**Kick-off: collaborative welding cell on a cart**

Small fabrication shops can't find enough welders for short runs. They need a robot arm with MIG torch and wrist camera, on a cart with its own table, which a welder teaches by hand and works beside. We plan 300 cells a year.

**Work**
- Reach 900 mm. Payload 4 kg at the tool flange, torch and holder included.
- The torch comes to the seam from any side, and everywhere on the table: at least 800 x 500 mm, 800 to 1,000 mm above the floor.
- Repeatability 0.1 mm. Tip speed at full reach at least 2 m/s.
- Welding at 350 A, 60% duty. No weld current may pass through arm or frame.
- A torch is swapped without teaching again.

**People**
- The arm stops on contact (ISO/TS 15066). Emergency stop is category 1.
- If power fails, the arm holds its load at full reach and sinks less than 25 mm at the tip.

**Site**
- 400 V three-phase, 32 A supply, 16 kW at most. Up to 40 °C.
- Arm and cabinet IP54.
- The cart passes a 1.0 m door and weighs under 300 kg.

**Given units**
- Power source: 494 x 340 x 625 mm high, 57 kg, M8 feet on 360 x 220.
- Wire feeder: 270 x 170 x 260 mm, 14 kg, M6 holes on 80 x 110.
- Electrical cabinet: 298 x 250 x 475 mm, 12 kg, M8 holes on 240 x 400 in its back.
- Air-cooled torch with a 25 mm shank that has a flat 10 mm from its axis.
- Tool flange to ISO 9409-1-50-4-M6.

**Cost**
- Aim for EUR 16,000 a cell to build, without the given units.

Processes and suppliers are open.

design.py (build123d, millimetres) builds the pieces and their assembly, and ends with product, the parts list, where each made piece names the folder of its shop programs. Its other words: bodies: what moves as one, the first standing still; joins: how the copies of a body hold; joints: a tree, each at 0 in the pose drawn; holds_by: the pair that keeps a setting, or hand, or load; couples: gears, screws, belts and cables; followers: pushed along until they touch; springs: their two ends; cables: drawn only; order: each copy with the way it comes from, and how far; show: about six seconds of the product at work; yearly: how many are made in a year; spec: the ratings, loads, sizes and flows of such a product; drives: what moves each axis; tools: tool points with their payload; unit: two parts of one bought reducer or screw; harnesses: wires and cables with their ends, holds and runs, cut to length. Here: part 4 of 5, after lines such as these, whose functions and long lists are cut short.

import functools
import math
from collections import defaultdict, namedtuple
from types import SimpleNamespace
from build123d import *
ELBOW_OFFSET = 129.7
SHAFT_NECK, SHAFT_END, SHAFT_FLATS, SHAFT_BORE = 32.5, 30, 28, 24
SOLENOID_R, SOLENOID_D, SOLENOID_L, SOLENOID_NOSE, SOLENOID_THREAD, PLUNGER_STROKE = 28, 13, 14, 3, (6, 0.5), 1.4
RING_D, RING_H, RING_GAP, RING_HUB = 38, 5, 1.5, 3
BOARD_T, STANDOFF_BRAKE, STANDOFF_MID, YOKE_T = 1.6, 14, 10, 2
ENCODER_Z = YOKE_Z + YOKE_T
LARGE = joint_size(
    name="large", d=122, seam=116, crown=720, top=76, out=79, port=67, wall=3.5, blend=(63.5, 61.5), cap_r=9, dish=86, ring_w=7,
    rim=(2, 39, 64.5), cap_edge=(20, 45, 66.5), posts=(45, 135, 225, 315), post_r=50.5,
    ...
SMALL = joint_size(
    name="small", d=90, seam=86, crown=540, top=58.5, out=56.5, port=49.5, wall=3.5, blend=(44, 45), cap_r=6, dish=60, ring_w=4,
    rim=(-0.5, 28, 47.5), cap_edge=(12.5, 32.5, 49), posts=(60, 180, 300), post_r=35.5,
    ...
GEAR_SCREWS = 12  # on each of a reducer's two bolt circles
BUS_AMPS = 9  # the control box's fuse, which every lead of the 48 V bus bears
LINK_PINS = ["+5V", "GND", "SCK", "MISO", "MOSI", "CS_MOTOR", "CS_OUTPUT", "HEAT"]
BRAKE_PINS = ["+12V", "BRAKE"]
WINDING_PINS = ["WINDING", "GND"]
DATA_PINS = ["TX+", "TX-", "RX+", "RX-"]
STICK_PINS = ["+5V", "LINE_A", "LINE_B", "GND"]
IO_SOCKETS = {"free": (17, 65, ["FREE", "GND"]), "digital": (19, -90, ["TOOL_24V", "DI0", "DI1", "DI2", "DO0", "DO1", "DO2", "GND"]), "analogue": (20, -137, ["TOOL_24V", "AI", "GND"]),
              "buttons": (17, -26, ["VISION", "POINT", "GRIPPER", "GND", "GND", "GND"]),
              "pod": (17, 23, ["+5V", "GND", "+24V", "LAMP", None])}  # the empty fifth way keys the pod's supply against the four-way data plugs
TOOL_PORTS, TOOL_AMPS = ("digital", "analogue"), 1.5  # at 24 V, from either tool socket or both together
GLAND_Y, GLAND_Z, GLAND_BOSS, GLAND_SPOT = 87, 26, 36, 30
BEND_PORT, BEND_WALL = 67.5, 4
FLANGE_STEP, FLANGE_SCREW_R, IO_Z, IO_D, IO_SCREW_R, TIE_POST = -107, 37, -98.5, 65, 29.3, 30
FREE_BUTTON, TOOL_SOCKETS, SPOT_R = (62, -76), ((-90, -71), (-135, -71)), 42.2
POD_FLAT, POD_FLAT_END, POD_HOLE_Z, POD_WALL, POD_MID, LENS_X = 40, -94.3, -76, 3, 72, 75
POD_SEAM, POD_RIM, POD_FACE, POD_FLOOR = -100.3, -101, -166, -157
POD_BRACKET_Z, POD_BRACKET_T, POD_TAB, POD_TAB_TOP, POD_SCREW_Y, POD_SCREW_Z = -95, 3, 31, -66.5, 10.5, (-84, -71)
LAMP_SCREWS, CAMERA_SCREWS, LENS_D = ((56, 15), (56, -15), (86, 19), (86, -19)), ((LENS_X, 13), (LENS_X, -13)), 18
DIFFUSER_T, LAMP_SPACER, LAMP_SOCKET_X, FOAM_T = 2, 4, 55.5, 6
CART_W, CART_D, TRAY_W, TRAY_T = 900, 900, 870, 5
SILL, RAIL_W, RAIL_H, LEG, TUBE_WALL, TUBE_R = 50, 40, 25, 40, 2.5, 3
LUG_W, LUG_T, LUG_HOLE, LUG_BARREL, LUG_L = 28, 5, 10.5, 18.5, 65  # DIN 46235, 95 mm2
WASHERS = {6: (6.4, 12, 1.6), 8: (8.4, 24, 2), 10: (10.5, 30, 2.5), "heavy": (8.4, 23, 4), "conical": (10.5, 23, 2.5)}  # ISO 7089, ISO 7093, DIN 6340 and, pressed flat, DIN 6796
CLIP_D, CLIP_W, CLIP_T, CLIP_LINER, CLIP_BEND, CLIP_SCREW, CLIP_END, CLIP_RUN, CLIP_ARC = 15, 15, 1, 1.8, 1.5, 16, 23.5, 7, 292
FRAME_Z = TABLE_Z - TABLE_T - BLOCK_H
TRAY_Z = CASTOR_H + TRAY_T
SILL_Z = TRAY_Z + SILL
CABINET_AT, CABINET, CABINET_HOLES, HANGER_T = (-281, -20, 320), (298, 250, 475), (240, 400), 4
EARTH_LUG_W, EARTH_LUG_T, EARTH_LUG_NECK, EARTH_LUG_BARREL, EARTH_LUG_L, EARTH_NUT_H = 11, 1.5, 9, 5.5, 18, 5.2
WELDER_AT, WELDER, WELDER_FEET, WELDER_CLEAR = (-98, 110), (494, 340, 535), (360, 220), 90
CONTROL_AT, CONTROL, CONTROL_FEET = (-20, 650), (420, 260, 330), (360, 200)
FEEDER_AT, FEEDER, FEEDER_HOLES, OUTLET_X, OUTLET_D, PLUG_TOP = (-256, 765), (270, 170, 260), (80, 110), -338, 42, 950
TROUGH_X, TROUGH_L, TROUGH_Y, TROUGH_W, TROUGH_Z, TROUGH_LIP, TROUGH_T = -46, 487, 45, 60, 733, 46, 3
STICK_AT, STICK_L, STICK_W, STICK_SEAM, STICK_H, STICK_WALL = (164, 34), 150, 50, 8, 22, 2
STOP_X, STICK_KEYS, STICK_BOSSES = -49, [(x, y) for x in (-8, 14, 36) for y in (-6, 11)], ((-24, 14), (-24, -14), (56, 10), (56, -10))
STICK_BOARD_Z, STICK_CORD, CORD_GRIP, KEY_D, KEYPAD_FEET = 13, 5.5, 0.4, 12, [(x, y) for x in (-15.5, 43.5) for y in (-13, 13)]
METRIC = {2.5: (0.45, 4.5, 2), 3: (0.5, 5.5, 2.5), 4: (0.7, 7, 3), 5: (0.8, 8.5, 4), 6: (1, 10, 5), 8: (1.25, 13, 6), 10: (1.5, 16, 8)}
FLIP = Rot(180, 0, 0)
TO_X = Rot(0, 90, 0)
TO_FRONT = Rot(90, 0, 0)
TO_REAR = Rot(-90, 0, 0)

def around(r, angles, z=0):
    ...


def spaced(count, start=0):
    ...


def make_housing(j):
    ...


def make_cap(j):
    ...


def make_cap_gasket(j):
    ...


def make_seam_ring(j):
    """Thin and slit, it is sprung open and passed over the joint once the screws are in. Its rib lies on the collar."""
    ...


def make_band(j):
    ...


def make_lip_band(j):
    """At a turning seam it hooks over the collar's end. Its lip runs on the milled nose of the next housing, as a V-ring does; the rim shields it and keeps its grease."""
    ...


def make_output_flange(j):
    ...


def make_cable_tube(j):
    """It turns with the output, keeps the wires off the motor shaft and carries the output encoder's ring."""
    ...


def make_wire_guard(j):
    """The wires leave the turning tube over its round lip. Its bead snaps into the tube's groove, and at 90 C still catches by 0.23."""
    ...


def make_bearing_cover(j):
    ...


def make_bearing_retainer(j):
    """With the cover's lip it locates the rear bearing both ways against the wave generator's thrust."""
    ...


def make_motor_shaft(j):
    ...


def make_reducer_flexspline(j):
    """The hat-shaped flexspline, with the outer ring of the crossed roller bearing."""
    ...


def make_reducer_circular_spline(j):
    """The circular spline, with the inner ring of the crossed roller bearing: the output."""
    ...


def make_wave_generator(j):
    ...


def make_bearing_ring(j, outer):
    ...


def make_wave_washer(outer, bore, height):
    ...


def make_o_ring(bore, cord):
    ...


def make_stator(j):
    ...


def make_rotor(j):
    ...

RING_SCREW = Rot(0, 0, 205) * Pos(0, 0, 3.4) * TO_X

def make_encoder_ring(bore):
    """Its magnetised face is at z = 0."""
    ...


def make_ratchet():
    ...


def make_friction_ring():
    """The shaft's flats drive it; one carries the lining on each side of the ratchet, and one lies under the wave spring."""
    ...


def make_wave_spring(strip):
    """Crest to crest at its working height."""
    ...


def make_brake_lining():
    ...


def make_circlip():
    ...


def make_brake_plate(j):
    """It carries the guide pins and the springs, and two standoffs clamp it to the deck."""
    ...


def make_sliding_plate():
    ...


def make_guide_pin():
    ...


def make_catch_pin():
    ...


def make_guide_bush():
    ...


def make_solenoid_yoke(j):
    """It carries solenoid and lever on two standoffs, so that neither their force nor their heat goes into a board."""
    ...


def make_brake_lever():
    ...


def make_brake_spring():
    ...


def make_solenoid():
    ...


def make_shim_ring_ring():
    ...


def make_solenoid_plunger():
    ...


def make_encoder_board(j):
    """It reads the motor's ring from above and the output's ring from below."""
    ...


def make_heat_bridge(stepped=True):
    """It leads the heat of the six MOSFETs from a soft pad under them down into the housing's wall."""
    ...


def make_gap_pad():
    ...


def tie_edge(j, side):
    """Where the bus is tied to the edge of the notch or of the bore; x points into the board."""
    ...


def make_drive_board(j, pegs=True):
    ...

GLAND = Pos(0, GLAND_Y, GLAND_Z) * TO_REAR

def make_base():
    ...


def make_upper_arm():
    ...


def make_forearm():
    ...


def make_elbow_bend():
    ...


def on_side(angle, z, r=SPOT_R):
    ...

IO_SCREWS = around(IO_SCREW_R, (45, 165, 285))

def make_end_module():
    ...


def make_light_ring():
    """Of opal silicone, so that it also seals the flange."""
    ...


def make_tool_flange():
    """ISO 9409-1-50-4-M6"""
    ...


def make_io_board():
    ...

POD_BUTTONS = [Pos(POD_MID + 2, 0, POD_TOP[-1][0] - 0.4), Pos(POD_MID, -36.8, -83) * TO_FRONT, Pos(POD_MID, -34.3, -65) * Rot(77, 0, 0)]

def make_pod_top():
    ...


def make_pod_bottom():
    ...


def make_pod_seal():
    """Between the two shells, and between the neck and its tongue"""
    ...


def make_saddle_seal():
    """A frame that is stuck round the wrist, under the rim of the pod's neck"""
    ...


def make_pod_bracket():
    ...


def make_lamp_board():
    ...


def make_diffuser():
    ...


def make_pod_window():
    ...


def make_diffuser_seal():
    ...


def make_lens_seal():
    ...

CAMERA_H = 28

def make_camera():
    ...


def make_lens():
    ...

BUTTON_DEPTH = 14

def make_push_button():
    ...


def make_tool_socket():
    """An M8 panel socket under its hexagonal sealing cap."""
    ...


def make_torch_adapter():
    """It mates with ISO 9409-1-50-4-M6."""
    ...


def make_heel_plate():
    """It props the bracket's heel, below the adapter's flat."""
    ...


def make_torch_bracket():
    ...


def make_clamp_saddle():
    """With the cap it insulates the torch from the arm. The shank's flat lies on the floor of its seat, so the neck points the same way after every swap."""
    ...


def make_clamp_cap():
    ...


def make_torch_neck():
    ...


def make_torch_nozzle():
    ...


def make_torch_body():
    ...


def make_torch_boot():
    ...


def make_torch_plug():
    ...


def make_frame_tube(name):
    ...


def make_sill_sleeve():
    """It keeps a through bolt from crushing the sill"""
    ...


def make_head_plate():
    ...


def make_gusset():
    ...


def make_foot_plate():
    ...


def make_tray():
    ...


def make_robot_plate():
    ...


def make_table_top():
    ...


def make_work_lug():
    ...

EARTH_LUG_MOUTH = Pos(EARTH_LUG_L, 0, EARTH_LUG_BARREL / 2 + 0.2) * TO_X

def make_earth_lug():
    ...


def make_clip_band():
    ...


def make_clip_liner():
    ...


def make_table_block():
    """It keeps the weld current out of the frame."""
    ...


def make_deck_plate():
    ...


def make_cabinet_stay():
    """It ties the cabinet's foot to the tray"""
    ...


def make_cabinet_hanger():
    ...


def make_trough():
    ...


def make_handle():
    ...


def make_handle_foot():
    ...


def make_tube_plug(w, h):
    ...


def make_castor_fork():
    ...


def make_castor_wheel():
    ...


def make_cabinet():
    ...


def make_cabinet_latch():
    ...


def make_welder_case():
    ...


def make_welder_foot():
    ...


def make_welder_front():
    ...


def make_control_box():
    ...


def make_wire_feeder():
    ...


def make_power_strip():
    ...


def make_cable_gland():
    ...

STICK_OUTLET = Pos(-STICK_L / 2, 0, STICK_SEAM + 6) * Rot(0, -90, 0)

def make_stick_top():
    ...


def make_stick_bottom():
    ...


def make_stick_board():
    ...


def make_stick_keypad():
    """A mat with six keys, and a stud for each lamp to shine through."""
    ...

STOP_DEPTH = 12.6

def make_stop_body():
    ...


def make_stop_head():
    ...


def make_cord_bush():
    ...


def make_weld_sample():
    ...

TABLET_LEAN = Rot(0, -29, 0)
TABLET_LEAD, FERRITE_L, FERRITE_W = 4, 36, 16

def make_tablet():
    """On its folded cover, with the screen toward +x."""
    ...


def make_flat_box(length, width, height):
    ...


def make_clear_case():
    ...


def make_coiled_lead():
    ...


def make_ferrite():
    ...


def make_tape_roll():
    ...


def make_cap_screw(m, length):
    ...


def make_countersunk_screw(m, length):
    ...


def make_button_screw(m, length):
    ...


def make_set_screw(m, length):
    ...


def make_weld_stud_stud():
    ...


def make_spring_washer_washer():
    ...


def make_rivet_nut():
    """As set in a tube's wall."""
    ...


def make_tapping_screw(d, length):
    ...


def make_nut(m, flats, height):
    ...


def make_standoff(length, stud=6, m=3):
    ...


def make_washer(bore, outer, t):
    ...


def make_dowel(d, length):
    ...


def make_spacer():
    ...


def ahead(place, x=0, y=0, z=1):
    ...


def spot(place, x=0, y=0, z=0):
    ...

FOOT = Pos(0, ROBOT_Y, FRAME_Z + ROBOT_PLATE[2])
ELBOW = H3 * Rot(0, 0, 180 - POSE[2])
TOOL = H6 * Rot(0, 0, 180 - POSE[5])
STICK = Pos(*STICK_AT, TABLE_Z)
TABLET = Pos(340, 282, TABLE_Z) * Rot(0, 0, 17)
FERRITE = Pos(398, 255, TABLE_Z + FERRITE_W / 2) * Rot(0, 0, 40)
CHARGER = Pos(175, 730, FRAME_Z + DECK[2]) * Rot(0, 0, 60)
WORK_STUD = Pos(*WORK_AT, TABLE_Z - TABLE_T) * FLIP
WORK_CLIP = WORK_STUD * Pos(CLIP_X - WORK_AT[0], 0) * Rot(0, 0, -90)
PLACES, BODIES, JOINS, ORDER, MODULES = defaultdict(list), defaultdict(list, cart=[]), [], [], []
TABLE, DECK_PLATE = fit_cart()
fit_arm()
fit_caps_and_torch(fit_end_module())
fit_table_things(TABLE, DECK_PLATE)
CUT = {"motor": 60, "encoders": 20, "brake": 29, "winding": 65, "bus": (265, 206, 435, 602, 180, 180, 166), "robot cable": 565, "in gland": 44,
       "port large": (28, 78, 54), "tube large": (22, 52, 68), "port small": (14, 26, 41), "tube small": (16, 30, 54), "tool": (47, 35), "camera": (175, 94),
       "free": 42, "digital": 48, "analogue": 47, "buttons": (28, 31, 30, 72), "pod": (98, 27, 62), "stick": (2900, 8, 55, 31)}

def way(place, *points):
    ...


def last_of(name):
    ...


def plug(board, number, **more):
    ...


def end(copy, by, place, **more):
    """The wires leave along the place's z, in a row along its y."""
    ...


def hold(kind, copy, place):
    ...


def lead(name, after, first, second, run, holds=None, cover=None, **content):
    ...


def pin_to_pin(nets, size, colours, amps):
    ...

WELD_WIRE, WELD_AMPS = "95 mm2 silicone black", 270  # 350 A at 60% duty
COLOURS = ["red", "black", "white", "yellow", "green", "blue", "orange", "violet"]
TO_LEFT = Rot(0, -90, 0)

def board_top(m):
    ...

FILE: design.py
def joint_leads(m):
    """Motor, encoders and brake of one joint, and the thermistor in a large motor's winding"""
    j, top, large = m.size, board_top(m), m.size is LARGE
    root = m.at * Rot(0, 0, j.leads[1]) * Pos(0, 0, j.stack_z + j.stack + j.winding)
    motor = end(m.stator, "lead", root * (Pos(j.leads[0], 0) if large else Pos(j.stator_d / 2 - j.stack_rim, 0, -1) * Rot(0, 45, 0)), pitch=2.4 if large else 1.8)
    rise = ((41, -14, -13), (41.5, -16, -1), (39.5, -20.5, 5), (34.5, -24, 3.5)) if large else ((30.5, -12.3, -28), (29, -11, -12), (29, -13, -1), (26, -17.5, 3.5))
    thermistor = lead(f"{m.name} winding heat", m.last, end(m.stator, "lead", root * Pos(j.leads[0], 5.2) * Rot(0, 0, 90), pitch=1), plug(m.board, 8),
                      [CUT["winding"], *way(top, (40, -9, -22), (41, -9.5, -4), (37, -11, 11))], wires=pin_to_pin(WINDING_PINS, "AWG28 PTFE", COLOURS[2:], 0.01))
    return [thermistor] * large + [
        lead(f"{m.name} motor", m.last, motor, plug(m.board, 3), [CUT["motor"], *way(top, *rise)],
             wires=pin_to_pin("UVW", "AWG16 PTFE" if large else "AWG22 silicone", COLOURS, j.motor_amps)),
        lead(f"{m.name} encoders", m.last, plug(m.encoder, 1), plug(m.board, 4), [CUT["encoders"], spot(top * Rot(0, 0, j.link_at), j.board_d / 2 - 1.5, 0, -4.3)],
             cables=[{"kind": "ribbon 8-way 0.635 pitch", "from": "a", "to": "b", "cores": [[net, str(k), str(k), "grey", 0.1] for k, net in enumerate(LINK_PINS, 1)]}]),
        lead(f"{m.name} brake", m.last, end(m.solenoid, "lead", m.solenoid_at * Pos(0, 0, SOLENOID_L), pitch=1.3), plug(m.board, 5),
             [CUT["brake"], spot(top, *(around(SOLENOID_R, [j.brake_at], 26)[0].position + Vector(j.sockets["brake"][:2])) / 2)],
             wires=pin_to_pin(BRAKE_PINS, "AWG28 PTFE", COLOURS, 0.5))]


PAIR, PAIR_COLOURS = "AWG30 PTFE twisted pair", ("orange", "yellow", "green", "white")
CAMERA_COLOURS = ("blue", "violet", "brown", "grey")


def power_wires(first, second):
    count = min(first.power_pins, second.power_pins)
    return [[rail, f"a.{row * first.power_pins + k}", f"b.{row * second.power_pins + k}", f"AWG20 silicone {colour}", BUS_AMPS / count]
            for row, (rail, colour) in enumerate((("+48V", "red"), ("GND", "black"))) for k in range(1, count + 1)]


def bus_wires(first, second):
    """Power, and on plugs of their own two twisted pairs each for the real-time Ethernet and for the camera.
    They lie loose beside each other, so that each takes the twist by itself, and are tied with the joint at mid-travel."""
    pairs = [[f"OUT_{line}>IN_{DATA_PINS[k - 2]}", f"a data.{k + 1}", f"b data.{(k + 2) % 4 + 1}", f"{PAIR} {PAIR_COLOURS[k]}", 0.02] for k, line in enumerate(DATA_PINS)]
    return power_wires(first, second) + pairs + camera_wires("a camera")


def camera_wires(first, pin=1):
    """The camera's own Ethernet has a transformer at each end and touches no board on the way, so none of the motors' return current can run in it."""
    return [[f"CAMERA_{line}", f"{first}.{pin + k}", f"b camera.{k + 1}", f"{PAIR} {colour}", 0.02] for k, (line, colour) in enumerate(zip(DATA_PINS, CAMERA_COLOURS))]


def tube_way(m):
    """From the drive board down the hollow shaft."""
    return way(board_top(m), (0, 0, -12)) + way(m.at, (0, 0, 4 - m.size.out))


def port_way(m):
    """From the port to the tie on the drive board."""
    return way(m.at, *(((68, 0, 0), (54, 0, 10), (47, 0, 32), (41, 3, 42)) if m.size is LARGE else ((50, 0, 0), (37.5, 1, 9), (32, -0.5, 28), (28, 1.5, 37))))


def elbow_way():
    return way(ELBOW, (14, 0, 14 - ELBOW_OFFSET), (BEND_PORT, 0, -ELBOW_OFFSET))


TAILS = {("port", "large"): (((31, 22, 4),), ((30, 19, 9), (8, 21, 15)), ((38, 20, 9), (38, 12, 17), (39, 0, 12), (35, -4, 3.5))),
         ("tube", "large"): (((-18, -3, 4),), ((-17, 2, 9), (-14, 12, 17)), ((-15, -3, 9), (-6, -15, 14), (8, -14, 10), (17, -5, 3.5))),
         ("port", "small"): (((23, 15, 3),), ((23, 14, 8), (19, 11, 13)), ((27, 15, 6), (28, 10, 12), (29, 0, 9), (27, -5, 3))),
         ("tube", "small"): (((-13.5, 4.5, 3.4),), ((-14, 7, 8), (-22, 3, 13)), ((-12, 4, 8), (-8, -7, 11), (2, -11, 8), (11, -6, 3)))}
BUS_NAMES = ["Robot cable", *[f"Bus to {m.name}" for m in MODULES[1:]], "Bus to the tool"]


def bus_end(harness, key, m, side):
    """A tie on the drive board takes pull and twist; from it power and data go on to their sockets, and the camera's pairs to a plug pair that is tied on the board."""
    j, top, tie = m.size, board_top(m), f"{key} tie"
    harness["holds"][tie] = hold("tie", m.board, top * tie_edge(j, side) * Pos(1, 0, 3.2 if j is LARGE else 2.7) * (TO_FRONT if side == "port" else TO_REAR))
    mate = f"{BUS_NAMES[MODULES.index(m) + (key == 'b')]}.{'b' if key == 'a' else 'a'} camera"
    ends = {key: plug(m.board, 1 + (side == "tube")), f"{key} data": plug(m.board, 7 if key == "a" else 6),
            f"{key} camera": end(m.board, "JST GH 4", top * Pos(*j.camera_tie, 2.4) * (TO_X if side == "port" else TO_LEFT), mates=mate)}
    for (name, fitting), length, points in zip(ends.items(), CUT[f"{side} {j.name}"], TAILS[side, j.name]):
        harness["ends"][name] = {**fitting, "keyed": "marked sleeve"}
        harness["runs"].append([tie, length, *way(top, *points), name])
    return harness


def bus_lead(k):
    """Into the joint k from the one before it; its plugs pass the hollow shafts, and a braid guards it in the two long links"""
    before, m = MODULES[k - 1:k + 1]
    out, into = "port" if k < 3 else "tube", "tube" if k == 1 else "port"
    run = (port_way(before)[::-1] if out == "port" else tube_way(before)) + elbow_way() * (k == 3) + (port_way(m) if into == "port" else tube_way(m)[::-1])
    harness = {"name": BUS_NAMES[k], "after": m.band, "ends": {}, "holds": {}, "wires": bus_wires(before.size, m.size),
               "runs": [{"via": ["a tie", CUT["bus"][k], *run, "b tie"], **({"cover": "braid"} if k in (2, 3) else {})}]}
    return bus_end(bus_end(harness, "a", before, out), "b", m, into)


def robot_cable():
    m = MODULES[0]
    wires = power_wires(LARGE, LARGE) + [[f"IN_{line}", f"a.{k + 7}", f"b data.{k + 1}", f"{PAIR} {PAIR_COLOURS[k]}", 0.02] for k, line in enumerate(DATA_PINS)]
    wires += camera_wires("a", len(wires) + 1)
    cores = [(w[0], w[3].split()[-1], w[4]) for w in wires]
    return bus_end({
        "name": BUS_NAMES[0], "after": m.band,
        "ends": {"box": end("Control box-1", "M23 16", Pos(0, CONTROL_AT[1] + 100, TRAY_Z + CONTROL[2])), "a": end(None, "strip", FOOT * GLAND * Pos(0, 0, -35) * FLIP)},
        "holds": {"gland": hold("by", "Cable gland-1", FOOT * GLAND * Pos(0, 0, 9))},
        "runs": [["box", CUT["robot cable"], [0, 770, 620], [0, 900, 750], [0, 965, 830], [0, 940, 895], "gland", CUT["in gland"], "a"],
                 ["a", CUT["bus"][0], *way(FOOT, (-14, 22, GLAND_Z), (-20, -6, GLAND_Z + 4), (-4, -8, GLAND_Z + 22)), *tube_way(m)[::-1], "b tie"]],
        "cables": [{"kind": "14x0.5 screened cable", "d": 10, "from": "box", "to": "a", "cores": [[net, str(k), str(k), *rest] for k, (net, *rest) in enumerate(cores, 1)]}],
        "wires": wires}, "b", m, "tube")


def tool_bus():
    """From J6 in a bow to the post in the end module, and the camera's pairs on into the pod"""
    io, last, early = "IO board-1", MODULES[5], {"after": "@tool flange"}
    post = TOOL * IO_SCREWS[1] * Pos(-5.2, 0, IO_Z + TIE_POST - 2) * TO_FRONT
    camera = end("Camera-1", "JST GH 4", TOOL * Pos(LENS_X + 4, 11, POD_FLOOR + POD_WALL + CAMERA_H))
    to_pod = way(TOOL, (-15, 13, -64), (0, 17, -63), (15, 13, -66), (27, 4, -71.5), (37, 0, -72.5), (54, -3, -76), (63, -10, -90), (65, -18, -107), (78, -21, -108))
    return bus_end({
        "name": BUS_NAMES[-1], "after": last_of("Lip band small"), "ends": {"b": plug(io, 1, **early), "b data": plug(io, 7, keyed="marked sleeve", **early), "b camera": camera},
        "holds": {"post": {**hold("tie", "Tie post-1", post), **early}, "pod": hold("tie", "Pod bracket-1", TOOL * Pos(85, 0, POD_BRACKET_Z - 1.1) * TO_REAR)},
        "runs": [["a tie", CUT["bus"][6], *tube_way(last), *way(TOOL, (-5, -9, -64), (-19, -11, -68)), "post"], ["post", CUT["tool"][0], *way(TOOL, (-13, 16, -68), (-3, 8, -68)), "b"],
                 ["post", CUT["tool"][1], *way(TOOL, (-16, 17, -74)), "b data"],
                 ["post", CUT["camera"][0], *to_pod, "pod", CUT["camera"][1], *way(TOOL, (79, 17, -103), (62, 14, -100), (64, -2, -99), (77, 5, -104)), "b camera"]],
        "wires": bus_wires(SMALL, SMALL)}, "a", last, "tube")


def tool_leads():
    """What else meets on the IO board"""
    thin, leads = "AWG28 PTFE", []
    sockets = {name: plug("IO board-1", k) for k, name in enumerate(IO_SOCKETS, 2)}
    for name, copy, at, depth in (("free", "Push button-1", FREE_BUTTON, BUTTON_DEPTH), ("digital", "Tool socket-1", TOOL_SOCKETS[0], 11), ("analogue", "Tool socket-2", TOOL_SOCKETS[1], 11)):
        leads.append(lead(f"Tool lead, {name}", "@tool flange", end(copy, "lead", TOOL * on_side(*at, SPOT_R - depth) * FLIP, pitch=0.9),
                          {**sockets[name], "fitted_in_place": True}, [CUT[name]], wires=pin_to_pin(IO_SOCKETS[name][2], thin, COLOURS, 0.3)))
        if name in TOOL_PORTS:
            supply, *_, ground = leads[-1]["wires"]
            supply[-1] = ground[-1] = TOOL_AMPS
    buttons = {f"key{k}": end(f"Push button-{k + 2}", "lead", TOOL * p * Pos(0, 0, -BUTTON_DEPTH) * FLIP, pitch=1.5) for k, p in enumerate(POD_BUTTONS)}
    leads.append({"name": "Pod buttons", "after": "@pod top", "ends": {"io": {**sockets["buttons"], "keyed": "marked sleeve"}, **buttons},
                  "holds": {"fork": {"at": spot(TOOL, 54, -3, POD_HOLE_Z), "along": ahead(TOOL, 1, 0, 0)}},
                  "runs": [["io", CUT["buttons"][3], spot(TOOL, 32, -3, POD_HOLE_Z), "fork"], *[["fork", length, key] for key, length in zip(buttons, CUT["buttons"])]],
                  "wires": [[net, f"io.{k + 1}", f"key{k % 3}.{k // 3 + 1}", f"{thin} {COLOURS[k + 2 if k < 3 else 1]}", 0.01] for k, net in enumerate(IO_SOCKETS["buttons"][2])]})
    camera = end("Camera-1", "JST GH 2", TOOL * Pos(LENS_X - 6, 4, POD_FLOOR + POD_WALL + CAMERA_H), after="Lamp board-1")
    leads.append({"name": "Camera supply and lamp", "after": "@pod bottom",
                  "ends": {"io": {**sockets["pod"], "keyed": "marked sleeve", "after": "@pod top"}, "camera": camera, "lamp": plug("Lamp board-1", 1, after="Lamp board-1")},
                  "holds": {"fork": {"at": spot(TOOL, 64, 8, -100), "along": ahead(TOOL, z=-1)}},
                  "runs": [["io", CUT["pod"][0], *way(TOOL, (32, 3, POD_HOLE_Z), (50, 4, POD_HOLE_Z)), "fork"], ["fork", CUT["pod"][1], "camera"],
                           ["fork", CUT["pod"][2], spot(TOOL, LAMP_SOCKET_X, 2, -125), "lamp"]],
                  "wires": [[net, f"io.{k + 1}", f"{'camera' if k < 2 else 'lamp'}.{k % 2 + 1}", f"{thin} {colour}", 0.3]
                            for k, (net, colour) in enumerate(zip(IO_SOCKETS["pod"][2], ("red", "black", "orange", "blue")))]})
    return leads


CONTROL_FRONT, CABINET_BACK = CONTROL_AT[1] - CONTROL[1] / 2, CABINET_AT[1] + CABINET[1]


def stick_cord():
    """The keys' line, and both channels of the stop button straight to the safety relay. Of its 3 m, the slack lies in loops in the tray, away from the welder's cable.
    Supply, line and each stop channel have a twisted pair; the screen ends on the shell of the M12 plug."""
    nets, outlet = STICK_PINS + ["STOP1_OUT", "STOP1_BACK", "STOP2_OUT", "STOP2_BACK"], STICK * STICK_OUTLET
    slack = [[x, y, TRAY_Z + STICK_CORD] for x, y in ((0, 335), (45, 395), (65, 470), (170, 495), (270, 470), (290, 330), (265, 225), (205, 195), (160, 245), (175, 385),
                                                      (132, 430), (88, 385), (55, 265), (-10, 225), (-100, 235))]
    return {"name": "Stick cord", "after": "Stick board-1",
            "ends": {"box": end("Control box-1", "M12 8", Pos(-115, CONTROL_FRONT, 400) * TO_FRONT, after="@stick"), "a": end(None, "strip", outlet * Pos(0, 0, -6) * FLIP),
                     "b": plug("Stick board-1", 1), "stop": end("Stop button body-1", "solder", STICK * Pos(STOP_X, 0) * on_side(110, STICK_H - STOP_DEPTH + 2, 8), pitch=1.8)},
            "holds": {"bush": hold("by", "Cord bush-1", outlet * Pos(0, 0, 2))},
            "runs": [["box", CUT["stick"][0], [-112, 420, 350], [-105, 355, 210], [-65, 325, 150], *slack, [-150, 232, 175], [-135, 215, 260], [-116, 175, 380],
                      [-115, 90, 600], [-112, 10, 690], [-92, -18, 735], [-28, -30, 815], [22, -16, 885], [52, 20, 912], "bush", CUT["stick"][1], "a"],
                     ["a", CUT["stick"][2], *way(STICK, (-58, -9, 11), (STOP_X, -12, 10), (-37, -5, 10)), "b"], ["a", CUT["stick"][3], *way(STICK, (-63, 8, 12), (-58, 15, 11)), "stop"]],
            "cables": [{"kind": "4x2x0.14 screened twisted-pair cable", "d": STICK_CORD, "from": "box", "to": "a", "cores": [[net, str(k), str(k), colour, 0.1] for k, (net, colour) in enumerate(zip(nets, COLOURS), 1)]}],
            "wires": [[net, f"a.{k + 1}", f"b.{k + 1}" if k < 4 else f"stop.{k - 3}", f"AWG26 {colour}", 0.1] for k, (net, colour) in enumerate(zip(nets, COLOURS))]}


def cart_leads():
    def cord(name, kind, d, amps, first, second, *run, holds=None):
        return lead(name, None, first, second, run, holds, cables=[{"kind": kind, "d": d, "from": "a", "to": "b", "amps": amps}])

    def cabinet(x, z):
        return end("Cabinet-1", "mould", Pos(x, CABINET_BACK, z) * TO_REAR)

    def welder(x, z):
        return end("Welder case-1", "lead", Pos(x, WELDER_AT[1] + WELDER[1], z) * TO_REAR)

    def feeder(by, x, z):
        return end("Wire feeder-1", by, Pos(x, FEEDER_AT[1] - FEEDER[1] / 2, z) * TO_FRONT)

    return [
        cord("Mains lead", "5x10 cable", 18.4, 30, cabinet(-330, 420), end(None, "open", Pos(-330, CART_D, SILL_Z + 10) * TO_FRONT), 745, [-330, 420, 370], [-330, 700, 215]),
        cord("Welder cable", "grey 4x4 cable", 13, 20, end("Cabinet-1", "mould", Pos(-235, 160, CABINET_AT[2]) * FLIP), end("Welder front-1", "mould", Pos(393, 200, 385) * Rot(0, 130, 0)), 1100,
             [-205, 150, 215], [-110, 135, 160], [60, 110, 141], [218, 72, 152], [362, 92, 190], [450, 100, 194], [492, 135, 212], [466, 170, 269]),
        cord("Strip lead", "grey 3x1.5 cable", 9, 10, cabinet(-230, 600), end("Power strip-1", "mould", Pos(478, 75, 740) * Rot(0, 220, 0)), 1330,
             [-180, 420, 570], [0, 485, 540], [340, 485, 540], [418, 400, 550], [427, 200, 580], [455, 115, 660]),
        cord("Control box lead", "3x1.5 cable", 8, 6, end("Power strip-1", "mould", Pos(TROUGH_X + 40, 75, 785) * TO_LEFT),
             end("Control box-1", "C13", Pos(-40, 570, TRAY_Z + CONTROL[2])), 765, [-60, 130, 790], [-45, 430, 790], [-40, 560, 680]),
        cord("Welder interface lead", "8x0.25 screened cable", 7, 0.5, cabinet(-215, 420), end("Control box-1", "D-sub 9", Pos(-190, CONTROL_FRONT, 400) * TO_FRONT), 275),
        cord("Tablet lead", "black USB cable", TABLET_LEAD, 3, end("Tablet-1", "USB-C", TABLET * TABLET_LEAN * Pos(4.5, 0, 35) * TO_FRONT), end("Tablet supply-1", "mould", CHARGER * Pos(0, -22.5, 13) * TO_FRONT), 100,
             [357, 229, 916], "ferrite", 630, [440, 311, 903], [420, 365, 903], [440, 438, 903], [403, 575, 903], [320, 660, 895], holds={"ferrite": hold("by", "Ferrite-1", FERRITE * TO_X)}),
        cord("Welder control lead", "8x0.25 screened cable", 7, 0.5, cabinet(-260, 520), end("Welder case-1", "mould", Pos(WELDER_AT[0], 370, 500) * TO_LEFT), 260),
        cord("Feeder control lead", "4x1.5 cable", 8, 3.5, {**welder(-60, 735), "by": "mould"}, feeder("mould", -150, 770), 270),
        cord("Gas hose", "hose 8 mm PU", 8, 0, end("Wire feeder-1", "fitting", Pos(-350, FEEDER_AT[1], FRAME_Z - FEEDER[2]) * FLIP),
             end(None, "open", Pos(-360, CART_D, SILL_Z + 5) * TO_FRONT), 500, [-355, 775, 300]),
        lead("Weld lead", None, welder(-80, 660), feeder("screw", -190, 680), [275], wires=[["WELD+", "a.1", "b.1", WELD_WIRE, WELD_AMPS]]),
        lead("Work lead", "@table", welder(310, 640), end("Table top-1", "ring M10", WORK_STUD * Pos(LUG_L, 0, LUG_BARREL / 2 + 0.5) * TO_X, drawn="Work lug-1", mm2=95),
             [375, [330, 540, 690], [335, 550, 820], "clip", 30], {"clip": hold("by", "Clip liner-1", WORK_CLIP * Pos(0, 0, CLIP_D / 2 + CLIP_LINER + CLIP_T) * TO_FRONT)},
             wires=[["WELD-", "a.1", "b.1", WELD_WIRE, WELD_AMPS]]),
        lead("Frame earth", "Earth lug-1", {**cabinet(-215, 700), "by": "lead"}, end("Earth stud-1", "ring M6", PLACES["Earth lug"][0] * EARTH_LUG_MOUTH, drawn="Earth lug-1"), [122, [-208, 255, 735]],
             wires=[["PE", "a.1", "b.1", "6 mm2 flex green-yellow"]])]


HARNESSES = [*[h for m in MODULES for h in joint_leads(m)], robot_cable(), *map(bus_lead, range(1, 6)), tool_bus(), *tool_leads(), stick_cord(), *cart_leads()]

# ======== Assembly

def copies(name, piece):
    return [place * piece for place in PLACES[name]]


if __name__ == "__main__":
    assembly = Compound(children=[
        *copies("Base", make_base()),  # Base
        *copies("Upper arm", make_upper_arm()),  # Upper arm
        *copies("Elbow bend", make_elbow_bend()),  # Elbow bend
        *copies("Forearm", make_forearm()),  # Forearm
        *copies("Housing large", make_housing(LARGE)),  # Housing large
        *copies("Cap large", make_cap(LARGE)),  # Cap large
        *copies("Cap gasket large", make_cap_gasket(LARGE)),  # Cap gasket large
        *copies("Seam ring large", make_seam_ring(LARGE)),  # Seam ring large
        *copies("Seam ring large grey", make_seam_ring(LARGE)),  # Seam ring large grey
        *copies("Band large", make_band(LARGE)),  # Band large
        *copies("Lip band large", make_lip_band(LARGE)),  # Lip band large
        *copies("Output flange large", make_output_flange(LARGE)),  # Output flange large
        *copies("Cable tube large", make_cable_tube(LARGE)),  # Cable tube large
        *copies("Wire guard large", make_wire_guard(LARGE)),  # Wire guard large
        *copies("Bearing cover large", make_bearing_cover(LARGE)),  # Bearing cover large
        *copies("Bearing retainer large", make_bearing_retainer(LARGE)),  # Bearing retainer large
        *copies("Motor shaft large", make_motor_shaft(LARGE)),  # Motor shaft large
        *copies("Brake plate large", make_brake_plate(LARGE)),  # Brake plate large
        *copies("Solenoid yoke large", make_solenoid_yoke(LARGE)),  # Solenoid yoke large
        *copies("Encoder board large", make_encoder_board(LARGE)),  # Encoder board large
        *copies("Drive board large", make_drive_board(LARGE)),  # Drive board large
        *copies("Heat bridge", make_heat_bridge()),  # Heat bridge
        *copies("Gap pad", make_gap_pad()),  # Gap pad
        *copies("Flexspline large", make_reducer_flexspline(LARGE)),  # Flexspline large
        *copies("Circular spline large", make_reducer_circular_spline(LARGE)),  # Circular spline large
        *copies("Wave generator large", make_wave_generator(LARGE)),  # Wave generator large
        *copies("Stator large", make_stator(LARGE)),  # Stator large
        *copies("Rotor large", make_rotor(LARGE)),  # Rotor large
        *copies("Bearing inner ring large", make_bearing_ring(LARGE, False)),  # Bearing inner ring large
        *copies("Bearing outer ring large", make_bearing_ring(LARGE, True)),  # Bearing outer ring large
        *copies("Wave washer large", make_wave_washer(*LARGE.wave)),  # Wave washer large
        *copies("Brake wave spring large", make_wave_spring(0.5)),  # Brake wave spring large
        *copies("Flange seal large", make_o_ring(LARGE.seals[0], LARGE.cord)),  # Flange seal large
        *copies("Cover seal large", make_o_ring(LARGE.seals[1], LARGE.cord)),  # Cover seal large
        *copies("Output encoder ring large", make_encoder_ring(LARGE.tube[0] - 0.45)),  # Output encoder ring large
        *copies("Housing small", make_housing(SMALL)),  # Housing small
        *copies("Cap small", make_cap(SMALL)),  # Cap small
        *copies("Cap gasket small", make_cap_gasket(SMALL)),  # Cap gasket small
        *copies("Seam ring small", make_seam_ring(SMALL)),  # Seam ring small
        *copies("Seam ring small grey", make_seam_ring(SMALL)),  # Seam ring small grey
        *copies("Band small", make_band(SMALL)),  # Band small
        *copies("Lip band small", make_lip_band(SMALL)),  # Lip band small
        *copies("Output flange small", make_output_flange(SMALL)),  # Output flange small
        *copies("Cable tube small", make_cable_tube(SMALL)),  # Cable tube small
        *copies("Wire guard small", make_wire_guard(SMALL)),  # Wire guard small
        *copies("Bearing cover small", make_bearing_cover(SMALL)),  # Bearing cover small
        *copies("Bearing retainer small", make_bearing_retainer(SMALL)),  # Bearing retainer small
        *copies("Motor shaft small", make_motor_shaft(SMALL)),  # Motor shaft small
        *copies("Brake plate small", make_brake_plate(SMALL)),  # Brake plate small
        *copies("Solenoid yoke small", make_solenoid_yoke(SMALL)),  # Solenoid yoke small
        *copies("Encoder board small", make_encoder_board(SMALL)),  # Encoder board small
        *copies("Drive board small", make_drive_board(SMALL)),  # Drive board small
        *copies("Flexspline small", make_reducer_flexspline(SMALL)),  # Flexspline small
        *copies("Circular spline small", make_reducer_circular_spline(SMALL)),  # Circular spline small
        *copies("Wave generator small", make_wave_generator(SMALL)),  # Wave generator small
        *copies("Stator small", make_stator(SMALL)),  # Stator small
        *copies("Rotor small", make_rotor(SMALL)),  # Rotor small
        *copies("Bearing inner ring small", make_bearing_ring(SMALL, False)),  # Bearing inner ring small
        *copies("Bearing outer ring small", make_bearing_ring(SMALL, True)),  # Bearing outer ring small
        *copies("Wave washer small", make_wave_washer(*SMALL.wave)),  # Wave washer small
        *copies("Brake wave spring small", make_wave_spring(0.3)),  # Brake wave spring small
        *copies("Flange seal small", make_o_ring(SMALL.seals[0], SMALL.cord)),  # Flange seal small
        *copies("Cover seal small", make_o_ring(SMALL.seals[1], SMALL.cord)),  # Cover seal small
        *copies("Output encoder ring small", make_encoder_ring(SMALL.tube[0] - 0.45)),  # Output encoder ring small
        *copies("Motor encoder ring", make_encoder_ring(SHAFT_END)),  # Motor encoder ring
        *copies("Ratchet", make_ratchet()),  # Ratchet
        *copies("Circlip", make_circlip()),  # Circlip
        *copies("Friction ring", make_friction_ring()),  # Friction ring
        *copies("Brake lining", make_brake_lining()),  # Brake lining
        *copies("Sliding plate", make_sliding_plate()),  # Sliding plate
        *copies("Guide pin", make_guide_pin()),  # Guide pin
        *copies("Guide bush", make_guide_bush()),  # Guide bush
        *copies("Catch pin", make_catch_pin()),  # Catch pin
        *copies("Brake lever", make_brake_lever()),  # Brake lever
        *copies("Brake spring", make_brake_spring()),  # Brake spring
        *copies("Solenoid", make_solenoid()),  # Solenoid
        *copies("Shim", make_shim_ring_ring()),  # Shim
        *copies("Set screw M2x3", make_set_screw(2, 3)),  # Set screw M2x3
        *copies("Solenoid plunger", make_solenoid_plunger()),  # Solenoid plunger
        *copies("Standoff 14", make_standoff(STANDOFF_BRAKE, 10)),  # Standoff 14
        *copies("Standoff 20", make_standoff(ENCODER_Z)),  # Standoff 20
        *copies("Standoff 10", make_standoff(STANDOFF_MID, 8)),  # Standoff 10
        *copies("Standoff 25", make_standoff(LARGE.cap_post)),  # Standoff 25
        *copies("Standoff 12", make_standoff(SMALL.cap_post)),  # Standoff 12
        *copies("End module", make_end_module()),  # End module
        *copies("Light ring", make_light_ring()),  # Light ring
        *copies("Tool flange", make_tool_flange()),  # Tool flange
        *copies("IO board", make_io_board()),  # IO board
        *copies("Tie post", make_standoff(TIE_POST, 6, 2.5)),  # Tie post
        *copies("Pod top", make_pod_top()),  # Pod top
        *copies("Pod bottom", make_pod_bottom()),  # Pod bottom
        *copies("Pod seal", make_pod_seal()),  # Pod seal
        *copies("Saddle seal", make_saddle_seal()),  # Saddle seal
        *copies("Pod bracket", make_pod_bracket()),  # Pod bracket
        *copies("Lamp board", make_lamp_board()),  # Lamp board
        *copies("Diffuser seal", make_diffuser_seal()),  # Diffuser seal
        *copies("Lens seal", make_lens_seal()),  # Lens seal
        *copies("Diffuser", make_diffuser()),  # Diffuser
        *copies("Pod window", make_pod_window()),  # Pod window
        *copies("Camera", make_camera()),  # Camera
        *copies("Lens", make_lens()),  # Lens
        *copies("Spacer", make_spacer()),  # Spacer
        *copies("Push button", make_push_button()),  # Push button
        *copies("Tool socket", make_tool_socket()),  # Tool socket
        *copies("Torch adapter", make_torch_adapter()),  # Torch adapter
        *copies("Heel plate", make_heel_plate()),  # Heel plate
        *copies("Torch bracket", make_torch_bracket()),  # Torch bracket
        *copies("Clamp saddle", make_clamp_saddle()),  # Clamp saddle
        *copies("Clamp cap", make_clamp_cap()),  # Clamp cap
        *copies("Torch neck", make_torch_neck()),  # Torch neck
        *copies("Torch nozzle", make_torch_nozzle()),  # Torch nozzle
        *copies("Torch body", make_torch_body()),  # Torch body
        *copies("Torch boot", make_torch_boot()),  # Torch boot

        *copies("Torch plug", make_torch_plug()),  # Torch plug
        *copies("Front rail", make_frame_tube("front rail")),  # Front rail
        *copies("Rear rail", make_frame_tube("rear rail")),  # Rear rail
        *copies("Side rail", make_frame_tube("side rail")),  # Side rail
        *copies("Spine rail", make_frame_tube("spine rail")),  # Spine rail
        *copies("Cross rail", make_frame_tube("cross rail")),  # Cross rail
        *copies("Leg", make_frame_tube("leg")),  # Leg
        *copies("Rung", make_frame_tube("rung")),  # Rung
        *copies("Post", make_frame_tube("post")),  # Post
        *copies("End sill", make_frame_tube("end sill")),  # End sill
        *copies("Side sill", make_frame_tube("side sill")),  # Side sill
        *copies("Head plate", make_head_plate()),  # Head plate
        *copies("Gusset", make_gusset()),  # Gusset
        *copies("Foot plate", make_foot_plate()),  # Foot plate
        *copies("Tray", make_tray()),  # Tray
        *copies("Robot plate", make_robot_plate()),  # Robot plate
        *copies("Cabinet hanger", make_cabinet_hanger()),  # Cabinet hanger
        *copies("Cabinet stay", make_cabinet_stay()),  # Cabinet stay
        *copies("Trough", make_trough()),  # Trough
        *copies("Sill sleeve", make_sill_sleeve()),  # Sill sleeve
        *copies("Table top", make_table_top()),  # Table top
        *copies("Table block", make_table_block()),  # Table block
        *copies("Work lug", make_work_lug()),  # Work lug
        *copies("Clip band", make_clip_band()),  # Clip band
        *copies("Clip liner", make_clip_liner()),  # Clip liner
        *copies("Large washer M8", make_washer(*WASHERS[8])),  # Large washer M8
        *copies("Heavy washer M8", make_washer(*WASHERS["heavy"])),  # Heavy washer M8
        *copies("Large washer M10", make_washer(*WASHERS[10])),  # Large washer M10
        *copies("Conical washer M10", make_washer(*WASHERS["conical"])),  # Conical washer M10
        *copies("Deck plate", make_deck_plate()),  # Deck plate
        *copies("Handle", make_handle()),  # Handle
        *copies("Handle foot", make_handle_foot()),  # Handle foot
        *copies("Rail plug", make_tube_plug(RAIL_H, RAIL_W)),  # Rail plug
        *copies("Post plug", make_tube_plug(LEG, LEG)),  # Post plug
        *copies("Sill plug", make_tube_plug(SILL, SILL)),  # Sill plug
        *copies("Earth stud", make_weld_stud_stud()),  # Earth stud
        *copies("Earth lug", make_earth_lug()),  # Earth lug
        *copies("Washer M6", make_washer(*WASHERS[6])),  # Washer M6
        *copies("Lock washer", make_spring_washer_washer()),  # Lock washer
        *copies("Nut M6", make_nut(6, 10, EARTH_NUT_H)),  # Nut M6
        *copies("Rivet nut", make_rivet_nut()),  # Rivet nut
        *copies("Castor fork", make_castor_fork()),  # Castor fork
        *copies("Castor wheel", make_castor_wheel()),  # Castor wheel
        *copies("Cabinet", make_cabinet()),  # Cabinet
        *copies("Cabinet latch", make_cabinet_latch()),  # Cabinet latch
        *copies("Welder case", make_welder_case()),  # Welder case
        *copies("Welder front", make_welder_front()),  # Welder front
        *copies("Welder foot", make_welder_foot()),  # Welder foot
        *copies("Control box", make_control_box()),  # Control box
        *copies("Wire feeder", make_wire_feeder()),  # Wire feeder
        *copies("Power strip", make_power_strip()),  # Power strip
        *copies("Stick top", make_stick_top()),  # Stick top
        *copies("Stick bottom", make_stick_bottom()),  # Stick bottom
        *copies("Stick board", make_stick_board()),  # Stick board
        *copies("Stick keypad", make_stick_keypad()),  # Stick keypad
        *copies("Stop button body", make_stop_body()),  # Stop button body
        *copies("Stop button head", make_stop_head()),  # Stop button head
        *copies("Stop button nut", make_nut(16, 19, 3)),  # Stop button nut
        *copies("Cable gland", make_cable_gland()),  # Cable gland
        *copies("Cord bush", make_cord_bush()),  # Cord bush
        *copies("Weld sample", make_weld_sample()),  # Weld sample
        *copies("Tablet", make_tablet()),  # Tablet
        *copies("Clear case", make_clear_case()),  # Clear case
        *copies("Pad", make_flat_box(80, 105, 3)),  # Pad
        *copies("Coiled lead", make_coiled_lead()),  # Coiled lead
        *copies("Lead plug", make_flat_box(36, 16, 14)),  # Lead plug
        *copies("Tape roll", make_tape_roll()),  # Tape roll
        *copies("Ferrite", make_ferrite()),  # Ferrite
        *copies("Tablet supply", make_flat_box(90, 45, 26)),  # Tablet supply
        *copies("Button screw M5x16", make_button_screw(5, 16)),  # Button screw M5x16
        *copies("Countersunk screw M3x10", make_countersunk_screw(3, 10)),  # Countersunk screw M3x10
        *copies("Countersunk screw M4x12", make_countersunk_screw(4, 12)),  # Countersunk screw M4x12
        *copies("Countersunk screw M5x20", make_countersunk_screw(5, 20)),  # Countersunk screw M5x20
        *copies("Dowel 2x16", make_dowel(2, 16)),  # Dowel 2x16
        *copies("Dowel 3x8", make_dowel(3, 8)),  # Dowel 3x8
        *copies("Dowel 6x10", make_dowel(6, 10)),  # Dowel 6x10
        *copies("Dowel 6x12", make_dowel(6, 12)),  # Dowel 6x12
        *copies("Screw M2.5x5", make_cap_screw(2.5, 5)),  # Screw M2.5x5
        *copies("Screw M2.5x8", make_cap_screw(2.5, 8)),  # Screw M2.5x8
        *copies("Screw M3x8", make_cap_screw(3, 8)),  # Screw M3x8
        *copies("Screw M3x12", make_cap_screw(3, 12)),  # Screw M3x12
        *copies("Screw M3x30", make_cap_screw(3, 30)),  # Screw M3x30
        *copies("Screw M4x12", make_cap_screw(4, 12)),  # Screw M4x12
        *copies("Screw M4x16", make_cap_screw(4, 16)),  # Screw M4x16
        *copies("Screw M4x35", make_cap_screw(4, 35)),  # Screw M4x35
        *copies("Screw M5x12", make_cap_screw(5, 12)),  # Screw M5x12
        *copies("Screw M5x16", make_cap_screw(5, 16)),  # Screw M5x16
        *copies("Screw M5x35", make_cap_screw(5, 35)),  # Screw M5x35
        *copies("Screw M6x12", make_cap_screw(6, 12)),  # Screw M6x12
        *copies("Screw M6x16", make_cap_screw(6, 16)),  # Screw M6x16
        *copies("Screw M8x16", make_cap_screw(8, 16)),  # Screw M8x16
        *copies("Screw M8x20", make_cap_screw(8, 20)),  # Screw M8x20
        *copies("Screw M8x80", make_cap_screw(8, 80)),  # Screw M8x80
        *copies("Screw M10x20", make_cap_screw(10, 20)),  # Screw M10x20
        *copies("Screw M10x25", make_cap_screw(10, 25)),  # Screw M10x25
        *copies("Tapping screw 2.2x9.5", make_tapping_screw(2.2, 9.5)),  # Tapping screw 2.2x9.5
        *copies("Tapping screw 2.2x13", make_tapping_screw(2.2, 13)),  # Tapping screw 2.2x13
        *copies("Tapping screw 2.9x9.5", make_tapping_screw(2.9, 9.5)),  # Tapping screw 2.9x9.5
        *copies("Tapping screw 2.9x19", make_tapping_screw(2.9, 19)),  # Tapping screw 2.9x19
        *copies("Nut M8", make_nut(8, 13, 6.8)),  # Nut M8
    ])


def made(folder, material, finish, **more):
    return {"folder": folder, "material": material, "finish": finish, **more}


def bought(name, material, finish, grams, **more):
    return {"bought": name, "material": material, "finish": finish, "grams": grams, **more}


def thread(male, d, pitch, place, z0, z1):
    return {"male": male, "d": d, "pitch": pitch, "from": spot(place, z=z0), "to": spot(place, z=z1)}


def output_threads(j):
    return [thread(False, j.m, METRIC[j.m][0], p, 0, 2.5 * j.m) for p in around(j.output_pcd / 2, spaced(GEAR_SCREWS), j.face)]


def standoff(length, stud=6, m=3, material="brass"):
    return bought(f"male-female hexagon standoff M{m} x {length} + {stud}, 5 across flats, {material}", material, material, round(0.18 * length, 1),
                  threads=[thread(True, m, METRIC[m][0], Pos(), 0, -stud), thread(False, m, METRIC[m][0], Pos(), length, length - 7)])


def move(seconds, *angles, **more):
    return {"move": {m.name: angle for m, angle in zip(MODULES, angles)}, "seconds": seconds, **more}


ARM_GREY, LIGHT_GREY, POD_SILVER, FRAME_BLACK = "#6b6a6e paint", "#a9aaae paint", "#cdced2 paint", "#26272b paint"
REDUCER_LARGE = "strain wave reducer 25, high-torque hat type with crossed roller bearing and hollow shaft, 100 to 1, 87 N m at 2000 rpm, 140 N m average, peak 204, momentary 369"
REDUCER_SMALL = "strain wave reducer 17, hat type with crossed roller bearing and hollow shaft, 100 to 1, 24 N m, peak 54 N m"
MOTOR_LARGE = "frameless torque motor 85 x 23, bore 51, 2.4 N m, 0.115 N m an amp, wound for 3200 rpm at 48 V, with a 10k thermistor in the winding"
MOTOR_SMALL = "frameless torque motor 60 x 10, bore 33, 0.5 N m, 4000 rpm at 48 V"
SOLENOID = "tubular push solenoid 13 x 14 in a closed steel case, 12 V, stroke 1.4; at 6 W 4 N open and 14 N closed, holds 6 N at 1.5 W; with leads"
CAMERA = "board camera 5 megapixel with autofocus lens, 100BASE-TX Ethernet with isolating transformers, 5 V 1.5 W"
MIG_TORCH = "air-cooled MIG robot torch 350 A, 22 degree neck, for 0.8 to 1.2 wire"
CASTOR = "total-lock plate castor, PU wheel 100, 128 high, holes 80 x 60, 150 kg"
CABINET_NAME = "steel cabinet 300 x 475 x 250, IP54, with breakers, terminals and welder interface"
POWER_SOURCE = "digital MIG/MAG welding power source 350 A"
CONTROL_BOX = "robot control box, 100 to 240 V in, 48 V 1300 W peak out, electronic fuse 9 A or 27 A for 2 s, with brake chopper, capacitor buffer of 9 A for 2 s for drives and controller, and behind it a two-channel off-delay safety relay"
STOP_BUTTON = "emergency stop 16, short body, head 29, twist release, 2 NC, 240 V 1.5 A"
P_CLIP = "rubber-lined P-clip DIN 3016, 15 x 15, for M6"

product = {
    "name": "Collaborative welding robot cell",
    "yearly": 300,
    "pieces": {
        "Base": made("base", "aluminium A356", LIGHT_GREY),
        "Upper arm": made("upper_arm", "aluminium A356", ARM_GREY),
        "Elbow bend": made("elbow_bend", "aluminium A356", LIGHT_GREY),
        "Forearm": made("forearm", "aluminium A356", ARM_GREY),
        "Housing large": made("housing_large", "aluminium A356", ARM_GREY),
        "Cap large": made("cap_large", "PC-ABS", "#605f64 plastic"),
        "Cap gasket large": made("cap_gasket_large", "silicone", "#d6d7da plastic"),
        "Seam ring large": made("seam_ring_large", "aluminium 6061-T6", "aluminium", flexible=True),
        "Seam ring large grey": made("seam_ring_large_grey", "aluminium 6061-T6", ARM_GREY, flexible=True),
        "Band large": made("band_large", "rubber NBR", "black rubber"),
        "Lip band large": made("lip_band_large", "rubber NBR", "black rubber"),
        "Output flange large": made("output_flange_large", "aluminium 7075-T6", "aluminium"),
        "Cable tube large": made("cable_tube_large", "stainless steel 303", "stainless steel"),
        "Wire guard large": made("wire_guard_large", "acetal (POM)", "white plastic"),
        "Bearing cover large": made("bearing_cover_large", "aluminium 6061-T6", "aluminium"),
        "Bearing retainer large": bought("single-turn retaining ring for a bore of 42, 2.3 x 0.8, groove 43 x 0.9", "spring steel", "bright steel", 1.8, flexible=True),
        "Motor shaft large": made("motor_shaft_large", "steel C45", "steel"),
        "Brake plate large": made("brake_plate_large", "steel C45", "blackened steel"),
        "Solenoid yoke large": made("solenoid_yoke_large", "mild steel S235", "zinc steel"),
        "Encoder board large": made("encoder_board_large", "FR4", "green"),
        "Drive board large": made("drive_board_large", "FR4", "green"),
        "Heat bridge": made("heat_bridge", "aluminium 6061-T6", "aluminium"),
        "Gap pad": bought("soft thermal gap pad 20 x 20 x 1.5, 3 W/mK, insulating, self-adhesive", "silicone", "#8fa6c4 plastic", 1.6),
        "Flexspline large": bought(REDUCER_LARGE, "alloy steel", "grey steel", 600),
        "Circular spline large": bought(REDUCER_LARGE, "bearing steel", "bright steel", 540, threads=output_threads(LARGE)),
        "Wave generator large": bought(REDUCER_LARGE, "alloy steel", "bright steel", 250),
        "Stator large": bought(MOTOR_LARGE, "laminated silicon steel and copper", "copper", 460),
        "Rotor large": bought(MOTOR_LARGE, "steel ring with neodymium magnets", "nickel", 191),
        "Bearing inner ring large": bought("sealed ball bearing 6806, 30 x 42 x 7", "bearing steel", "ground steel", 10),
        "Bearing outer ring large": bought("sealed ball bearing 6806, 30 x 42 x 7", "bearing steel", "ground steel", 15),
        "Wave washer large": bought("wave spring washer for a bearing, 41.6 x 35 x 0.5, 75 N", "spring steel", "bright steel", 1.6, flexible=True),
        "Brake wave spring large": bought("crest-to-crest wave spring 36 x 30.4, six turns of 0.5 with 4.5 waves, 220 N at 6, 10 free", "spring steel", "bright steel", 6.9, flexible=True),
        "Flange seal large": {"bought": "ORING 67x1.5"},
        "Cover seal large": {"bought": "ORING 90x1.5"},
        "Output encoder ring large": bought("magnetic encoder ring 38, two-track nonius, absolute 19 bit, bore 21.55", "steel with ferrite rubber", "black", 14,
                                             threads=[thread(False, 2, 0.4, RING_SCREW, LARGE.tube[0] / 2, LARGE.tube[0] / 2 + RING_HUB - 0.3)]),
        "Housing small": made("housing_small", "aluminium A356", ARM_GREY),
        "Cap small": made("cap_small", "PC-ABS", "#605f64 plastic"),
        "Cap gasket small": made("cap_gasket_small", "silicone", "#d6d7da plastic"),
        "Seam ring small": made("seam_ring_small", "aluminium 6061-T6", "aluminium", flexible=True),
        "Seam ring small grey": made("seam_ring_small_grey", "aluminium 6061-T6", ARM_GREY, flexible=True),
        "Band small": made("band_small", "rubber NBR", "black rubber"),
        "Lip band small": made("lip_band_small", "rubber NBR", "black rubber"),
        "Output flange small": made("output_flange_small", "aluminium 7075-T6", "aluminium"),
        "Cable tube small": made("cable_tube_small", "stainless steel 303", "stainless steel"),
        "Wire guard small": made("wire_guard_small", "acetal (POM)", "white plastic"),
        "Bearing cover small": made("bearing_cover_small", "aluminium 6061-T6", "aluminium"),
        "Bearing retainer small": bought("single-turn retaining ring for a bore of 32, 2.3 x 0.8, groove 33 x 0.9", "spring steel", "bright steel", 1.4, flexible=True),
        "Motor shaft small": made("motor_shaft_small", "steel C45", "steel"),
        "Brake plate small": made("brake_plate_small", "steel C45", "blackened steel"),
        "Solenoid yoke small": made("solenoid_yoke_small", "mild steel S235", "zinc steel"),
        "Encoder board small": made("encoder_board_small", "FR4", "green"),
        "Drive board small": made("drive_board_small", "FR4", "green"),
        "Flexspline small": bought(REDUCER_SMALL, "alloy steel", "grey steel", 270),
        "Circular spline small": bought(REDUCER_SMALL, "bearing steel", "bright steel", 210, threads=output_threads(SMALL)),
        "Wave generator small": bought(REDUCER_SMALL, "alloy steel", "bright steel", 90),
        "Stator small": bought(MOTOR_SMALL, "laminated silicon steel and copper", "copper", 138),
        "Rotor small": bought(MOTOR_SMALL, "steel ring with neodymium magnets", "nickel", 54),
        "Bearing inner ring small": {"bought": "BEARING 6804"},
        "Bearing outer ring small": {"bought": "BEARING 6804"},
        "Wave washer small": bought("wave spring washer for a bearing, 31.6 x 26.4 x 0.4, 50 N", "spring steel", "bright steel", 0.7, flexible=True),
        "Brake wave spring small": bought("crest-to-crest wave spring 36 x 30.4, six turns of 0.3 with 4.5 waves, 48 N at 6, 10 free", "spring steel", "bright steel", 4.1, flexible=True),
        "Flange seal small": {"bought": "ORING 47x1"},
        "Cover seal small": {"bought": "ORING 64x1"},
        "Output encoder ring small": bought("magnetic encoder ring 38, two-track nonius, absolute 19 bit, bore 14.55", "steel with ferrite rubber", "black", 15,
                                             threads=[thread(False, 2, 0.4, RING_SCREW, SMALL.tube[0] / 2, SMALL.tube[0] / 2 + RING_HUB - 0.3)]),
        "Motor encoder ring": bought("magnetic encoder ring 38, two-track nonius, absolute 18 bit, bore 30", "steel with ferrite rubber", "black", 11,
                                     threads=[thread(False, 2, 0.4, RING_SCREW, SHAFT_END / 2, SHAFT_END / 2 + RING_HUB)]),
        "Ratchet": made("ratchet", "spring steel", "grey steel"),
        "Circlip": bought("shaft circlip DIN 471 30 x 1.5, groove 28.6 x 1.6", "spring steel", "blackened steel", 3.2, flexible=True),
        "Friction ring": made("friction_ring", "stainless spring steel 301", "stainless steel"),
        "Brake lining": bought("dry clutch facing 36 x 30.4 x 0.5, resin-bonded, friction 0.3 to 0.45 on steel", "phenolic laminate", "#5a4a3c plastic", 0.3),
        "Sliding plate": made("sliding_plate", "wear steel 450 HB", "blackened steel"),
        "Guide bush": made("guide_bush", "phosphor bronze", "bronze"),
        "Guide pin": made("guide_pin", "alloy steel 42CrMo4", "steel"),
        "Catch pin": made("catch_pin", "alloy steel 42CrMo4", "steel"),
        "Brake lever": made("brake_lever", "stainless steel 304", "stainless steel"),
        "Brake spring": made("brake_spring", "spring steel", "steel"),
        "Solenoid": bought(SOLENOID, "steel and copper", "zinc steel", 11, threads=[thread(True, *SOLENOID_THREAD, Pos(), 0, -SOLENOID_NOSE)]),
        "Shim": bought("shim ring 6 x 12 x 0.5, steel, DIN 988", "steel strip, cold rolled", "steel", 0.3),
        "Set screw M2x3": {"bought": "ISO4026 M2x3"},
        "Solenoid plunger": bought(SOLENOID, "steel", "steel", 2.5),
        "Standoff 14": standoff(STANDOFF_BRAKE, 10, material="zinc steel"),
        "Standoff 20": standoff(ENCODER_Z),
        "Standoff 10": standoff(STANDOFF_MID, 8),
        "Standoff 25": standoff(LARGE.cap_post),
        "Standoff 12": standoff(SMALL.cap_post),
        "End module": made("end_module", "aluminium 6061-T6", "aluminium"),
        "Light ring": made("light_ring", "silicone", "#cfe6ee plastic"),
        "Tool flange": made("tool_flange", "aluminium 7075-T6", "aluminium"),
        "IO board": made("io_board", "FR4", "green"),
        "Tie post": standoff(TIE_POST, 6, 2.5),
        "Pod top": made("pod_top", "PC-ABS", POD_SILVER),
        "Pod bottom": made("pod_bottom", "PC-ABS", POD_SILVER),
        "Pod seal": made("pod_seal", "foam", "#b4b5b8 plastic"),
        "Saddle seal": made("saddle_seal", "foam", "#b4b5b8 plastic"),
        "Pod bracket": made("pod_bracket", "structural steel S355", "zinc steel"),
        "Lamp board": made("lamp_board", "FR4", "white"),
        "Diffuser seal": made("diffuser_seal", "foam", "white plastic"),
        "Lens seal": made("lens_seal", "foam", "black rubber"),
        "Diffuser": made("diffuser", "acrylic", "white plastic"),
        "Pod window": made("pod_window", "acrylic", "black plastic"),
        "Camera": bought(CAMERA, "aluminium and glass", "grey plastic", 45, threads=[thread(False, 2.5, 0.45, Pos(x - LENS_X, y), 0, 6) for x, y in CAMERA_SCREWS]),
        "Lens": bought(CAMERA, "glass", "#241a45 plastic", 4),
        "Spacer": bought("nylon spacer sleeve 4.5 x 2.4 x 4", "PA6", "white plastic", 0.1),
        "Push button": bought("panel push button 12, momentary, 36 V 2 A, IP65, with leads", "stainless steel", "stainless steel", 7, threads=[thread(True, 12, 1, Pos(), 0, -5)]),
        "Tool socket": bought("M8 circular panel socket 30 V 1.5 A, with leads and sealing cap", "brass and PA6", "black plastic", 6, threads=[thread(True, 8, 1, Pos(), 0, -11)]),
        "Torch adapter": made("torch_adapter", "aluminium 6061-T6", "aluminium"),
        "Heel plate": made("heel_plate", "stainless steel 304", "stainless steel"),
        "Torch bracket": made("torch_bracket", "aluminium 6061-T6", "aluminium"),
        "Clamp saddle": made("clamp_saddle", "phenolic laminate", "#e4dfcf plastic"),
        "Clamp cap": made("clamp_cap", "phenolic laminate", "#e4dfcf plastic"),
        "Torch neck": bought(MIG_TORCH, "copper in rubber", "black plastic", 480, threads=[thread(True, 20, 1.5, Pos(), 81, 93)]),
        "Torch nozzle": bought(MIG_TORCH, "copper", "nickel", 110),
        "Torch body": bought(MIG_TORCH, "PA6", "#a8323a plastic", 220, threads=[thread(False, 20, 1.5, Pos(), 81, 94)]),
        "Torch boot": bought(MIG_TORCH, "rubber", "black rubber", 50),
        "Torch plug": bought("MIG torch cable plug, 350 A, with union nut", "brass and PA6", "#b5424a plastic", 180, threads=[thread(True, 24, 1.5, Pos(), 0, -12)]),
        "Front rail": made("front_rail", "mild steel S235", FRAME_BLACK),
        "Rear rail": made("rear_rail", "mild steel S235", FRAME_BLACK),
        "Side rail": made("side_rail", "mild steel S235", FRAME_BLACK),
        "Spine rail": made("spine_rail", "mild steel S235", FRAME_BLACK),
        "Cross rail": made("cross_rail", "mild steel S235", FRAME_BLACK),
        "Leg": made("leg", "mild steel S235", FRAME_BLACK),
        "Rung": made("rung", "mild steel S235", FRAME_BLACK),
        "Post": made("post", "mild steel S235", FRAME_BLACK),
        "End sill": made("end_sill", "mild steel S235", FRAME_BLACK),
        "Side sill": made("side_sill", "mild steel S235", FRAME_BLACK),
        "Head plate": made("head_plate", "mild steel S235", FRAME_BLACK),
        "Gusset": made("gusset", "mild steel S235", FRAME_BLACK),
        "Foot plate": made("foot_plate", "mild steel S235", FRAME_BLACK),
        "Tray": made("tray", "mild steel S235", FRAME_BLACK),
        "Robot plate": made("robot_plate", "mild steel S235", FRAME_BLACK),
        "Cabinet hanger": made("cabinet_hanger", "mild steel S235", FRAME_BLACK),
        "Cabinet stay": made("cabinet_stay", "mild steel S235", FRAME_BLACK),
        "Trough": made("trough", "mild steel S235", FRAME_BLACK),
        "Sill sleeve": made("sill_sleeve", "mild steel S235", FRAME_BLACK),
        "Table top": made("table_top", "mild steel S235", "steel"),
        "Table block": made("table_block", "acetal (POM)", "#2747b0 plastic"),
        "Work lug": bought("compression cable lug 95 mm2 M10, DIN 46235", "copper", "tin", 80),
        "Clip band": bought(P_CLIP, "zinc steel", "zinc steel", 9),
        "Clip liner": bought(P_CLIP, "rubber", "black rubber", 3),
        "Heavy washer M8": bought("hardened washer DIN 6340 M8, 8.4 x 23 x 4", "zinc steel", "zinc steel", 11.3),
        "Large washer M8": bought("large washer ISO 7093 M8, 8.4 x 24 x 2", "zinc steel", "zinc steel", 6.2),
        "Large washer M10": bought("large washer ISO 7093 M10, 10.5 x 30 x 2.5", "zinc steel", "zinc steel", 12.2),
